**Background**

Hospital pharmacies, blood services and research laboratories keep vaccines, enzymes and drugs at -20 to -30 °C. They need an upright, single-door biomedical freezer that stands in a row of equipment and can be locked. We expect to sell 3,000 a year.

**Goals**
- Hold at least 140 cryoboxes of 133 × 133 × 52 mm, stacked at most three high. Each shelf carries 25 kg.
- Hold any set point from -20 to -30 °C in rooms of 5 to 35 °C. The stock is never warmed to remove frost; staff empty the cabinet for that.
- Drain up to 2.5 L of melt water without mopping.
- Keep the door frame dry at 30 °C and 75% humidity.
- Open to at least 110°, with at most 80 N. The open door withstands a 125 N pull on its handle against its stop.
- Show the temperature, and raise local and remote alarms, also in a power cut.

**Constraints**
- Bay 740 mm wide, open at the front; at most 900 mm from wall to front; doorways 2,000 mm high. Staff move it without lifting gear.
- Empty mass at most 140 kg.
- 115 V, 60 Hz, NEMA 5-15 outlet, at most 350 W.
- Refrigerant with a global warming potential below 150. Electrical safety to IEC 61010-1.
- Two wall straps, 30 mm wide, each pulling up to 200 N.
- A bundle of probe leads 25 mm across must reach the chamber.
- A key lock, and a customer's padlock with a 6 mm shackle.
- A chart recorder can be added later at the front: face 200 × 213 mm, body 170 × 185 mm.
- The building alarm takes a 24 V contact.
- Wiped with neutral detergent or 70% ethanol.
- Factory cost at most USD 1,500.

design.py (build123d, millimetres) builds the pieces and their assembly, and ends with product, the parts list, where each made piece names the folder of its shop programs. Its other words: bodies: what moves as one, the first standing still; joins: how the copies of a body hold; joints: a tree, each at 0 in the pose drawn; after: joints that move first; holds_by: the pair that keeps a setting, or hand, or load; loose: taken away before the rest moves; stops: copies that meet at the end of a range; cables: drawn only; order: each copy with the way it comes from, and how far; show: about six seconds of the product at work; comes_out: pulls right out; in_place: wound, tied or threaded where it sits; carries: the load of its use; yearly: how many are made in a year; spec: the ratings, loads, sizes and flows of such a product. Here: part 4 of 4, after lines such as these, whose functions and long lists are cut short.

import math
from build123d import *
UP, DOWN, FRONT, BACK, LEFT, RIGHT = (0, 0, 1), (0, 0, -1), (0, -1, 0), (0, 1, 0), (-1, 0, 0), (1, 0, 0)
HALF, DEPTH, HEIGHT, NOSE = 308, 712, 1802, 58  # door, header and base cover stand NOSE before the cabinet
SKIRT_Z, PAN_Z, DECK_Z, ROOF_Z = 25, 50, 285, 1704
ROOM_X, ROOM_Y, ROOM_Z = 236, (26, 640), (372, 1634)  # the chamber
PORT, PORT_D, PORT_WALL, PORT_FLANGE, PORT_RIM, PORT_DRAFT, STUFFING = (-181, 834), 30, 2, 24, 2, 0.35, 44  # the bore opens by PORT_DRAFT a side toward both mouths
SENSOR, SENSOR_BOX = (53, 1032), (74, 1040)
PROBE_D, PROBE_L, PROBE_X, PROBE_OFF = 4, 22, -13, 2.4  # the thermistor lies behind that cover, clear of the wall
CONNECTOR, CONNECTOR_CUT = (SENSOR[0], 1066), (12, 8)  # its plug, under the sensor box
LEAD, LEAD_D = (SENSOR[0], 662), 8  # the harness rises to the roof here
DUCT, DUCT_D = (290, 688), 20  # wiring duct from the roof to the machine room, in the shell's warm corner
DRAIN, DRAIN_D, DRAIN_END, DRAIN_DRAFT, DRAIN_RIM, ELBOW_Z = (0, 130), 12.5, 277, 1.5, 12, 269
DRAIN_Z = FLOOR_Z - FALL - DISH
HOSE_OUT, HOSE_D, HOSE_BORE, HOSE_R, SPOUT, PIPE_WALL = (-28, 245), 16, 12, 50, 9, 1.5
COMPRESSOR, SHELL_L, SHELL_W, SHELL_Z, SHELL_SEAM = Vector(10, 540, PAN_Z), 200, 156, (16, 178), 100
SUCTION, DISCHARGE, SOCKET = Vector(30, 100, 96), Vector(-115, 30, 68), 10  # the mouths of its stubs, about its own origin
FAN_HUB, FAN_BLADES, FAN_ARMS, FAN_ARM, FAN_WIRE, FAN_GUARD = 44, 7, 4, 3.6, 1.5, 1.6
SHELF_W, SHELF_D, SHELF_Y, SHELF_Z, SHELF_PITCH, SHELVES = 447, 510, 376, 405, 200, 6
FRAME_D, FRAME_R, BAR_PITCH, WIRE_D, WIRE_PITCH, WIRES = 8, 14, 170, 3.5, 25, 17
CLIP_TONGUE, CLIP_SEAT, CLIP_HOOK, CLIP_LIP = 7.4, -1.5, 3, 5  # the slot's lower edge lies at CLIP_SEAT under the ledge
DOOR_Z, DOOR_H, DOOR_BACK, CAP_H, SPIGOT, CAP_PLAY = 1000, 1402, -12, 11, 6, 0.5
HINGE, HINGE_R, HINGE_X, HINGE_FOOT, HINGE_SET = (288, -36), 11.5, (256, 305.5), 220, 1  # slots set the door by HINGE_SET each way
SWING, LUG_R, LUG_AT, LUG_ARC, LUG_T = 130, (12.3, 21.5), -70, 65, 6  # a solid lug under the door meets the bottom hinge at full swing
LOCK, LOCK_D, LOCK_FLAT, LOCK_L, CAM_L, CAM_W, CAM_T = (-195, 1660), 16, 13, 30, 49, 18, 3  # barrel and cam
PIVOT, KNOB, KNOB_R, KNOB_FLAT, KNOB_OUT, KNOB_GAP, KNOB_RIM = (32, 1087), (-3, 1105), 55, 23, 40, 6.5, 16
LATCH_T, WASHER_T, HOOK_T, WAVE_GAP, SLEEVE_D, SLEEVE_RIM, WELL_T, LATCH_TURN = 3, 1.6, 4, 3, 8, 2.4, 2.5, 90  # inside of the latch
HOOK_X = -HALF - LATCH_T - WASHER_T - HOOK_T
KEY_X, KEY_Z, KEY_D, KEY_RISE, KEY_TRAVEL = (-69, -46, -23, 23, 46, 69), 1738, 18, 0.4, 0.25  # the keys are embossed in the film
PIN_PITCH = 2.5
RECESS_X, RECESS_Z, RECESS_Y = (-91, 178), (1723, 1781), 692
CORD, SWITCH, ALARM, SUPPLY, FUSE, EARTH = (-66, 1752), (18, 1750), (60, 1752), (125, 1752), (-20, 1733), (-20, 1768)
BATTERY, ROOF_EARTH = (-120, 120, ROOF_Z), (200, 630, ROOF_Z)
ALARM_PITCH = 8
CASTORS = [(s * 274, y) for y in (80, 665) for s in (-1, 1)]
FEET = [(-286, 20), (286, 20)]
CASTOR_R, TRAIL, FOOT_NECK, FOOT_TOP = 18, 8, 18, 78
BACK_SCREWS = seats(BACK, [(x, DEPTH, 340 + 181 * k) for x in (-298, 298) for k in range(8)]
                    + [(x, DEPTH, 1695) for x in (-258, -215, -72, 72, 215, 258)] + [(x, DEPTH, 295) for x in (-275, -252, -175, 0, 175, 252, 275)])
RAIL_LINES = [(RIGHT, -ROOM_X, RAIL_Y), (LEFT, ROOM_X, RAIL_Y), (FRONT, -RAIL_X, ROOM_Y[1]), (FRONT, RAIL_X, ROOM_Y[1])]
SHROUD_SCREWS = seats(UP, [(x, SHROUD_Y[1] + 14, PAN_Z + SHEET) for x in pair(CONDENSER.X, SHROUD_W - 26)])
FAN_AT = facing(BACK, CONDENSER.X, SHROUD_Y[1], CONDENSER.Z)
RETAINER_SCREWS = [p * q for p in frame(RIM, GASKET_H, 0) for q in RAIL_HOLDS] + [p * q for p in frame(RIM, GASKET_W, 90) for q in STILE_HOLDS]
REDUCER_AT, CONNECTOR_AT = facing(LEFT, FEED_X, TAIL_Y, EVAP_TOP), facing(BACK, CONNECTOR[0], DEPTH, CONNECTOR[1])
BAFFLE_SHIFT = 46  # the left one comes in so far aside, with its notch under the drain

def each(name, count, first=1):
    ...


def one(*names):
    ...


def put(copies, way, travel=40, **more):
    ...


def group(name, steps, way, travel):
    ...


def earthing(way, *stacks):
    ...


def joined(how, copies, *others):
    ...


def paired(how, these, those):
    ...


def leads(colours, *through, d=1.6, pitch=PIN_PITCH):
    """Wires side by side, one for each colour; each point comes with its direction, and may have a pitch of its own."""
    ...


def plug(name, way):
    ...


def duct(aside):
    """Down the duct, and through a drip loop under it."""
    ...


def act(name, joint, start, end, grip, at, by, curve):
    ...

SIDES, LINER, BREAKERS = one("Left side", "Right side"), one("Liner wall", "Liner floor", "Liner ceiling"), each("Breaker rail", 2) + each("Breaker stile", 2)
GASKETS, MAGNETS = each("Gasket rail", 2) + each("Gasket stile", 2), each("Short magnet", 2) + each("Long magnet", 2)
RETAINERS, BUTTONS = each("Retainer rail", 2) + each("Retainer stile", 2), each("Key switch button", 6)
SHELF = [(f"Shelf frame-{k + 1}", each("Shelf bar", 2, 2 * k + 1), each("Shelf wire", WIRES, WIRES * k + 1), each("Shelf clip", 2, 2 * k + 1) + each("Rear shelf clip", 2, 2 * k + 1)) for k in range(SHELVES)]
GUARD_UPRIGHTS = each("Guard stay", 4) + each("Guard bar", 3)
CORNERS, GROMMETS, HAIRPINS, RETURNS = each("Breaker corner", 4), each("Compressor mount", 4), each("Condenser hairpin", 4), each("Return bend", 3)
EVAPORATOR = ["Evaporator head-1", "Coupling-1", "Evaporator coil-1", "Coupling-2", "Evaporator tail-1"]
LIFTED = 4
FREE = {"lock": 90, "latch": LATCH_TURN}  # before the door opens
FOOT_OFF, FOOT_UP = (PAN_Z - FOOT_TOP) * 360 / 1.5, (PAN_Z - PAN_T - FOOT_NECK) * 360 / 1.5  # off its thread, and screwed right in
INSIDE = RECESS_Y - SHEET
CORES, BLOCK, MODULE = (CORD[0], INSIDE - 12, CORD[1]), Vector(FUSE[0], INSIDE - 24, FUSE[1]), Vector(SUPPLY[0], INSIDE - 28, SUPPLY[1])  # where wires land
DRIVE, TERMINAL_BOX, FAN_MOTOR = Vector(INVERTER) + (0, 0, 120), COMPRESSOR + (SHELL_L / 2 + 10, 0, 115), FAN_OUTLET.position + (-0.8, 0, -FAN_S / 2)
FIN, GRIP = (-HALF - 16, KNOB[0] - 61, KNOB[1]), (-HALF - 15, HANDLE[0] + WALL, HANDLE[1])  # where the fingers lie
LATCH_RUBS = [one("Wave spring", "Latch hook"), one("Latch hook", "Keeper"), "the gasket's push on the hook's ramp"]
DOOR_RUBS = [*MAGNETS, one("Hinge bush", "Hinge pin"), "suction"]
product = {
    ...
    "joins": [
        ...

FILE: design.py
        ["Port cap-2", "Port sleeve-1", "press"], *paired("press", one("Insulating plug", "Sensor plug"), one("Port sleeve", "Sensor sleeve")), ["Suction sleeve-1", "Suction line-1", "glue"],
        ["Drain elbow-1", "Drain tube-1", "glue"], *joined("press", one("Drain hose"), *one("Drain elbow", "Drain outlet")), *joined("clamp", each("Hose clip", 2), "Drain hose-1"), ["Latch cap-1", "Latch knob-1", "glue"],
        # the clips hang in the rails by their hooks, and the shelves lie on them
        *[[clip, f"Shelf rail-{2 * n + 1 + (k > 2)}", "rests"] for k, (*_, clips) in enumerate(SHELF) for n, clip in enumerate(clips)],
        *[[rim, clip, "rests"] for k, (rim, *_, clips) in enumerate(SHELF) if k != LIFTED for clip in clips],
        ["Panel film-1", "Header-1", "glue"], *joined("glue", one("Display window", "Lamp window"), "Panel film-1"),
        *joined("solder", each("Key switch", 6) + one("Display"), "Control board-1"),
        *joined("snap", one("Mains switch", "Cord bushing"), "Inlet panel-1"), *paired("press", each("Earth stud", 2), one("Inlet panel", "Roof")), ["Grommet-1", "Roof-1", "snap"],
    ],
    "joints": [
        {"name": "door", "type": "hinge", "on": "cabinet", "moves": "door", "at": [*HINGE, DOOR_Z], "axis": UP, "range": [0, SWING], "after": FREE},
        {"name": "lock", "type": "hinge", "on": "door", "moves": "lock", "at": [LOCK[0], -NOSE, LOCK[1]], "axis": BACK, "range": [0, 90], "holds_by": one("Lock plug", "Lock barrel")},
        {"name": "latch", "type": "hinge", "on": "cabinet", "moves": "latch", "at": [HOOK_X, *PIVOT], "axis": LEFT, "range": [0, LATCH_TURN], "holds_by": one("Wave spring", "Latch hook")},
        {"name": "shelf", "type": "slide", "on": "cabinet", "moves": "shelf", "at": [0, SHELF_Y, SHELF_Z + LIFTED * SHELF_PITCH], "axis": UP, "range": [0, 60], "loose": True, "after": FREE | {"door": SWING}},
        {"name": "fan", "type": "hinge", "on": "cabinet", "moves": "fan", "at": FAN_AT.position, "axis": BACK},
        {"name": "mains", "type": "hinge", "on": "cabinet", "moves": "rocker", "at": [SWITCH[0], RECESS_Y + 1, SWITCH[1]], "axis": RIGHT, "range": [0, 20], "holds_by": one("Mains rocker", "Mains switch")},
        {"name": "port cap", "type": "slide", "on": "cabinet", "moves": "port cap", "at": [PORT[0], DEPTH, PORT[1]], "axis": BACK, "range": [0, 14], "comes_out": True, "holds_by": one("Port cap", "Port sleeve")},
        {"name": "drain plug", "type": "slide", "on": "cabinet", "moves": "drain plug", "at": [HALF, *HOSE_OUT], "axis": RIGHT, "range": [0, 14], "comes_out": True, "holds_by": one("Drain plug", "Drain outlet")},
        *[{"name": f"key {k}", "type": "slide", "on": "cabinet", "moves": f"key {k}", "at": [x, -NOSE, KEY_Z], "axis": BACK, "range": [0, KEY_TRAVEL]} for k, x in enumerate(KEY_X, 1)],
        *[{"name": f"castor {k}", "type": "hinge", "on": "cabinet", "moves": f"castor {k}", "at": [*p, 40], "axis": UP} for k, p in enumerate(CASTORS, 1)],
        *[{"name": f"wheel {k}", "type": "hinge", "on": f"castor {k}", "moves": f"wheel {k}", "at": [x, y + TRAIL, CASTOR_R], "axis": RIGHT} for k, (x, y) in enumerate(CASTORS, 1)],
        *[{"name": f"foot {k}", "type": "screw", "on": "cabinet", "moves": f"foot {k}", "at": [*p, PAN_Z], "axis": UP, "pitch": 1.5, "range": [FOOT_OFF, FOOT_UP], "comes_out": True} for k, p in enumerate(FEET, 1)],
    ],
    "stops": [{"joint": "door", "at": SWING, "between": one("Stop lug", "Bottom hinge")},
              *[{"joint": "latch", "at": at, "between": one("Latch hook", "Latch stop screw")} for at in (0, LATCH_TURN)],
              *[{"joint": f"foot {k}", "at": FOOT_UP, "between": [f"Levelling foot-{k}", "Base pan-1"]} for k in (1, 2)]],
    "cables": [
        {"d": 8, "finish": "black rubber", "through": [["cabinet", [74, 800, 13.5], LEFT], ["cabinet", [-20, 790, 120], UP], ["cabinet", [CORD[0], 770, 1680], UP], ["cabinet", [CORD[0], RECESS_Y + 7, CORD[1]], FRONT], ["cabinet", CORES, FRONT]]},
        # mains: live through the switch to the fuse, neutral to the block, earth to the stud and on to roof and compressor
        *leads("black", (CORES, FRONT), ((-20, 650, CORD[1]), RIGHT), ((SWITCH[0], RECESS_Y - 20, SWITCH[1]), BACK), d=2.6),
        *leads("black", ((SWITCH[0], RECESS_Y - 20, SWITCH[1] + 7), FRONT), (BLOCK + (12, 0, 4), BACK), d=2.6),
        *leads("white", (CORES, FRONT), (BLOCK + (0, 0, 4), BACK), d=2.6),
        *leads("green", (CORES, FRONT), ((EARTH[0] - 17.5, INSIDE - 2.7, EARTH[1]), RIGHT), d=2.6),
        *leads("green", ((EARTH[0] + 17.5, INSIDE - 7.2, EARTH[1]), RIGHT), ((20, 640, 1785), RIGHT), ((140, 600, 1760), RIGHT), (Vector(ROOF_EARTH) + (-17.5, 0, 2.7), RIGHT), d=2.6),
        *leads("green", (Vector(ROOF_EARTH) + (17.5, 0, 7.2), RIGHT), *duct(4.5), ((200, 470, 225), LEFT), (TERMINAL_BOX + (14, -20, 0), DOWN), d=2.6),
        *leads("white black", (BLOCK + (0, 0, -1), FRONT), (MODULE + (-20, 0, -18), BACK), d=2.4, pitch=12),
        *leads("white black", (BLOCK + (4, 0, -5), FRONT), ((120, 620, 1725), RIGHT), *duct(0), (DRIVE + (0, 65, 0), DOWN), d=2.4),
        # the inverter feeds the compressor and the fan
        *leads("brown grey blue", (DRIVE + (-15, 45, 0), UP), ((190, 500, 210), LEFT), (TERMINAL_BOX, DOWN), d=2.4, pitch=4),
        *leads("red black", (DRIVE + (-15, -20, 0), UP), ((205, 325, 150), DOWN), ((150, 315, 70), LEFT), (FAN_MOTOR, UP), d=FAN_WIRE, pitch=1.6),
        # the board: 12 V, battery, thermistor, call for cooling, remote alarm
        *leads("red black", (MODULE + (15, 0, 15), FRONT), ((0, 300, ROOF_Z + 40), FRONT), plug("supply", FRONT)),
        *leads("red black", (Vector(BATTERY) + (0, -28, 9), FRONT), plug("battery", FRONT)),
        *leads("grey grey", ((SENSOR[0] + PROBE_X + PROBE_L / 2, ROOM_Y[1] - PROBE_OFF, SENSOR[1]), RIGHT, 0),
               *[((SENSOR[0] + 4, y, SENSOR[1]), BACK) for y in (ROOM_Y[1] + 6, DEPTH + 6)], (CONNECTOR_AT.position + (-1, 16, 0), FRONT), pitch=2),
        *leads("grey grey", (CONNECTOR_AT.position + (-0.85, -12, 0), FRONT, 1.7), *[((LEAD[0] - 0.85, LEAD[1], z), UP, 1.7) for z in (CONNECTOR[1] + 20, ROOF_Z + 6)],
               ((SENSOR[0], 600, ROOF_Z + 16), FRONT), plug("probe", FRONT)),
        *leads("orange black", plug("inverter", BACK), ((DUCT[0], 600, ROOF_Z + 30), BACK), *duct(-4.5), (DRIVE + (12, 55, 0), DOWN)),
        *leads("yellow brown violet", plug("alarm", BACK), ((ALARM[0] - PIN_PITCH, 600, ALARM[1] + 15), BACK), ((ALARM[0] - ALARM_PITCH, RECESS_Y, ALARM[1]), BACK, ALARM_PITCH)),
    ],
    "order": [
        put("Base pan", UP), put(each("Weld nut M10", 6), UP), put(each("Weld nut M8", 4) + each("Weld nut M4", 2), DOWN), put(each("Weld nut M8", 2, 5) + each("Weld nut M4", 2, 3), FRONT, 10),
        put("Left side", LEFT, 60), put("Deck", RIGHT, 60), put("Roof", RIGHT, 60), put("Right side", RIGHT, 60),
        *[{"put": one(name), "path": [[-60, 0, -60], [0, -120, 0]]} for name in ("Hinge angle", "Nut plate")], put(["Nut plate-2"], RIGHT), put(["Earth stud-2"], DOWN),
        put("Frame loop", BACK, 740), *[{"put": one(name), "path": [[aside, 0, 0], [0, 0, 12], [0, 60, 0]]} for name, aside in (("Drier", 14), ("Drier clip", 64))], {"put": ["Pan screw-5"], "path": [[0, 0, 30], [0, 60, 0]]},
        *group("chamber", [put("Liner wall", UP), put("Liner floor", DOWN), put("Liner ceiling", UP),
                           *group("evaporator", [*[put([length], way, 12) for length, way in zip(EVAPORATOR, (UP, RIGHT, RIGHT, LEFT, LEFT))],
                                                 put("Accumulator", UP, 12), put("Suction line", UP, 12), put("Reducer", RIGHT, 12)], BACK, 700),
                           *[put([b], FRONT) for b in BREAKERS], put(CORNERS, FRONT), put("Lintel", FRONT)], BACK, 740),
        {"put": one("Capillary"), "path": [[27, 0, 0], [0, 70, 0]]},
        {"put": one("Notch plate"), "path": [[0, 0, 20], [0, 70, 0]]}, put("Grommet", UP), put("Wiring duct", UP, 1450), put("Drain tube", UP, 120), put("Back panel", BACK), put(each("Back screw", len(BACK_SCREWS)), BACK),
        put(one("Port sleeve", "Sensor sleeve", "Probe connector"), BACK, 90), put("Blanking screw", FRONT), {"put": one("Cabinet foam"), "in_place": "poured"},
        put(one("Insulating plug", "Sensor plug"), BACK, 80), put(each("Fill cap", 2) + one("Port cap", "Sensor box") + each("Wall bracket", 2), BACK), put(each("Fitting screw", 6), BACK),
        *[step for k in range(1, 5) for step in group(f"castor {k}", [put([f"{name}-{k}" for name in ("Castor stem", "Castor fork", "Castor wheels")], UP)], DOWN, 70)],
        put(each("Levelling foot", 2), DOWN, 70),
        *[{"put": [copy], "path": [[0, 0, rise], [-22, 0, 0], [0, -450, 0]]} for copy, rise in (("Inverter-1", 40), ("Inverter screw-1", 20), ("Inverter screw-2", 140))],
        *group("compressor", [put("Compressor", UP), put(GROMMETS, DOWN), put(each("Mount sleeve", 4), UP)], FRONT, 680),
        *[{"put": each(name, 4)[k::2], "path": [[0, 0, rise], [0, way, 0]]} for name, rise in (("Mount washer", 6), ("Mount bolt", 45)) for k, way in enumerate((-520, 150))],
        *group("condenser", [put("Condenser shroud", UP), put(each("Fan stud", 4), FRONT, 15), put("Condenser fins", FRONT), put(HAIRPINS, RIGHT, 230), put(RETURNS + one("Liquid line"), LEFT, 12),
                             put(one("Fan frame", "Condenser fan"), BACK), *[{"put": each("Fan nut", 2, first), "path": [[0, 8, 0], [aside, 0, 0]]} for first, aside in ((1, 20), (3, -20))],
                             put("Fan guard", BACK), put(each("Fan screw", 4), BACK)], FRONT, 680),
        *[{"put": [f"Pan screw-{k}"], "path": [[0, 0, 35], [-200 - p.position.X, 0, 0], [0, -320, 0]]} for k, p in enumerate(SHROUD_SCREWS, 8)],
        {"put": one("Discharge line"), "path": [[-12, 0, 0], [0, -680, 0]]}, {"put": one("Suction sleeve"), "in_place": "opened"},
        *[{"put": one(name), "path": [[0, -30, 0], [aside, 0, 0], [0, -200, 0]]} for name, aside in (("Left baffle", BAFFLE_SHIFT), ("Right baffle", -66))],
        {"put": each("Pan screw", 4), "path": [[0, 0, 20], [0, -200, 0]]}, put("Drain elbow", DOWN), put(each("Rear stay", 2), BACK), put(each("Stay screw", 2) + each("Bolt", 2), BACK), put(each("Guard washer", 2), BACK),
        *group("guard", [put(GUARD_UPRIGHTS, BACK), put("Guard wire", FRONT)], BACK, 40), put(each("Guard screw", 2) + each("Low guard screw", 2), BACK),
        put(["Port cap-2"], FRONT), *group("sensor", [put("Sensor cover", UP), put("Thermistor", BACK)], FRONT, 40), put(each("Sensor screw", 2), FRONT),
        *[step for n, (way, *_) in enumerate(RAIL_LINES) for step in (put(each("Rail spacer", 8, 8 * n + 1), way), put(each("Shelf rail", 2, 2 * n + 1), way), put(each("Rail screw", 8, 8 * n + 1), way))],
        *[{"put": [clips[n] for *_, clips in SHELF], "path": [[0, 0, CLIP_HOOK + 0.2], Vector(way) * 40]} for n, (way, *_) in enumerate(RAIL_LINES)],
        *[step for rim, bars, wires, _ in SHELF for step in ({"group": rim.lower(), "steps": [put([rim], UP), put(bars, UP), put(wires, UP)]},
                                                            {"put": ["@" + rim.lower()], "path": [[0, -6, 0], [0, 0, CLIP_LIP + 1], [0, -640, 0]]})],
        *group("bottom hinge", [put("Bottom hinge", UP), put(["Hinge pin-1"], UP)], FRONT, 40), put(each("Hinge washer", 2), FRONT), put(each("Hinge screw", 2), FRONT),
        *group("base cover", [put("Base cover", UP), put("Bay frame", BACK), put("Drain outlet", RIGHT), put("Outlet nut", LEFT), put("Drain hose", LEFT), {"put": ["Hose clip-2"], "in_place": "opened"}], FRONT, 200),
        put(each("Cover screw", 2) + each("Pan screw", 2, 6), FRONT), {"put": one("Hose clip"), "in_place": "opened"}, put("Drain plug", RIGHT), put("Recorder blank", FRONT), put(["Cover screw-3"], FRONT),
        {"group": "door", "steps": [put("Door pan", UP), *group("stiffener", [put("Door stiffener", UP), put(each("Clinch nut", 2), UP, 10)], BACK, 60),
                        put(one("Lock barrel", "Lock plug"), FRONT), put("Lock nut", BACK, 60), put("Lock cam", BACK), put("Cam screw", BACK), put("Lock case", BACK, 60), put("Lock seal", BACK),
                        put("Top cap", UP), put("Bottom cap", DOWN), {"put": one("Door foam"), "in_place": "poured"}, put(["Hinge bush-2"], UP),
                        put("Vapour barrier", BACK), put("Door liner", BACK), *[put([r], BACK) for r in RETAINERS], put(each("Retainer screw", len(RETAINER_SCREWS)), BACK),
                        *[step for g, m, way in zip(GASKETS, MAGNETS, (RIGHT, RIGHT, UP, UP)) for step in group(g.lower(), [put([g], UP), put([m], way, 1400)], BACK, 20)],
                        put(each("Sweep seal", 2), BACK), put(one("Handle", "Keeper"), LEFT), put(each("Door screw", 5), LEFT),
                        *group("stop", [put("Door stop", UP), put("Stop lug", DOWN), put("Hinge bush", DOWN)], DOWN, 40), put(each("Stop screw", 2), DOWN)]},
        {"put": ["@door"], "path": [[0, 0, 14], [0, -100, 0]]},
        *group("top hinge", [put("Top hinge", UP), put(["Hinge pin-2"], DOWN)], UP, 40), put(each("Hinge washer", 2, 3), UP), put(each("Hinge screw", 2, 3), UP), put("Strike", UP), put(each("Strike screw", 2), UP),
        *[put(name, LEFT) for name in ("Latch base", "Latch stop washer", "Latch stop screw", "Latch washer", "Latch hook", "Wave spring", "Latch sleeve", "Pivot screw")],
        *group("knob", [put("Latch knob", LEFT), put("Latch housing", RIGHT), put("Housing screw", DOWN)], LEFT, 40), put(each("Knob screw", 2), LEFT), put("Latch cap", LEFT),
        put(each("Header bracket", 2) + one("Battery"), UP),
        *group("inlet", [put("Inlet panel", UP), put("Earth stud", BACK), put(one("Mains switch", "Mains rocker"), BACK), put(one("Cord bushing", "Alarm terminal"), BACK), put(each("Terminal screw", 2), BACK),
                         *earthing(FRONT, 1, 2), put(one("Power supply", "Fused terminal block"), FRONT), put(each("Supply screw", 6), BACK),
                         put("Rear plate", BACK), put(each("Inlet screw", 4), BACK)], UP, 40), put(each("Roof screw", 8), UP, 15), *earthing(UP, 3, 4),
        *group("header", [put("Header", UP), put("Panel film", FRONT), put(one("Display window", "Lamp window"), BACK),
                          *group("board", [put("Control board", UP), put(each("Key switch", 6) + BUTTONS + one("Display"), FRONT)], BACK, 60), put(each("Board screw", 5), BACK)], FRONT, 70),
        put(each("Header screw", 4), BACK, 20), put("Top cover", UP, 110), put(each("Top screw", 6), UP), put(each("Top screw", 4, 7), BACK), put("Cord plug", UP),
    ],
    "show": [{"light": True, "seconds": 0.5}, {"move": {"lock": 90, "key 4": KEY_TRAVEL}, "seconds": 0.6}, {"move": {"latch": LATCH_TURN, "key 4": 0}, "seconds": 0.7},
             {"move": {"door": SWING, "fan": 720}, "seconds": 1.6}, {"move": {"shelf": 60}, "seconds": 0.7}, {"move": {"shelf": 0}, "seconds": 0.6},
             {"move": {"door": 0, "fan": 1440}, "seconds": 1.3}, {"move": {"latch": 0, "lock": 0}, "seconds": 0.6}],
    "carries": [{"on": [rim, *bars], "newtons": 300} for rim, bars, *_ in SHELF],
    "spec": {
        "size": [None, None, HEIGHT], "grams": 122000, "volts": 115, "watts": 300, "range_c": [-35, 35], "meets": ["water", "ethanol"], "wetted": [], "mates": [],
        "flows": [{"of": "water", "bar": 0, "in": [*DRAIN, DRAIN_Z - 3], "out": [HALF - 15, *HOSE_OUT], "bore": 6},
                  {"of": "propane", "bar": 15, "in": COMPRESSOR + DISCHARGE + (-5, 0, 0), "out": COMPRESSOR + SUCTION + (0, 5, 0), "bore": 0.5}],
        "loads": [{"on": "Handle-1", "newtons": 150, "way": FRONT, "at": GRIP}, {"joint": "latch", "newtons": 80}],
        "acts": [
            act("unlock", "lock", 0, 90, "Lock plug-1", (LOCK[0], -NOSE - 3, LOCK[1]), ["the key and wafers of a bought lock"], [[0, 0], [5, 150], [20, 100], [85, 100], [90, 300]]),
            act("freezer latch", "latch", 0, LATCH_TURN, "Latch knob-1", FIN, LATCH_RUBS, [[0, 0], [1, 8], [5, 6], [12, 3], [88, 3], [90, 5]]),
            act("door", "door", 0, SWING, "Handle-1", GRIP, DOOR_RUBS, [[0, 0], [0.3, 55], [1, 15], [3, 2], [128, 1], [130, 20]]),
            act("lift", "shelf", 0, 60, SHELF[LIFTED][0], (0, SHELF_Y - SHELF_D / 2, SHELF_Z + LIFTED * SHELF_PITCH + FRAME_D / 2), ["its weight"], [[0, 0], [1, 17], [60, 17]]),
            act("shut the door", "door", SWING, 0, "Handle-1", GRIP, DOOR_RUBS, [[130, 1], [3, 1], [1, -3], [0.3, -8], [0, 15]]),
            act("shut the freezer latch", "latch", LATCH_TURN, 0, "Latch knob-1", FIN, LATCH_RUBS, [[90, 2], [12, 2], [5, 12], [1, 8], [0, 8]]),
            act("key press", "key 4", 0, KEY_TRAVEL, BUTTONS[3], (KEY_X[3], -NOSE, KEY_Z), ["the dome of a bought switch, and the film over it"], [[0, 0.5], [0.15, 2.6], [0.2, 1.4], [0.25, 4]]),
            act("push cap", "port cap", 0, 14, "Port cap-1", (PORT[0], DEPTH + PORT_RIM + 2.5, PORT[1]), [one("Port cap", "Port sleeve")], [[0, 0], [0.5, 55], [6, 40], [9, 0], [14, 0]]),
            act("pull the drain plug", "drain plug", 0, 14, "Drain plug-1", (HALF + SPOUT + 1.5, HOSE_OUT[0], HOSE_OUT[1] - 22), [one("Drain plug", "Drain outlet")], [[0, 0], [0.5, 45], [9, 3], [12, 0], [14, 0]]),
        ],
    },
}
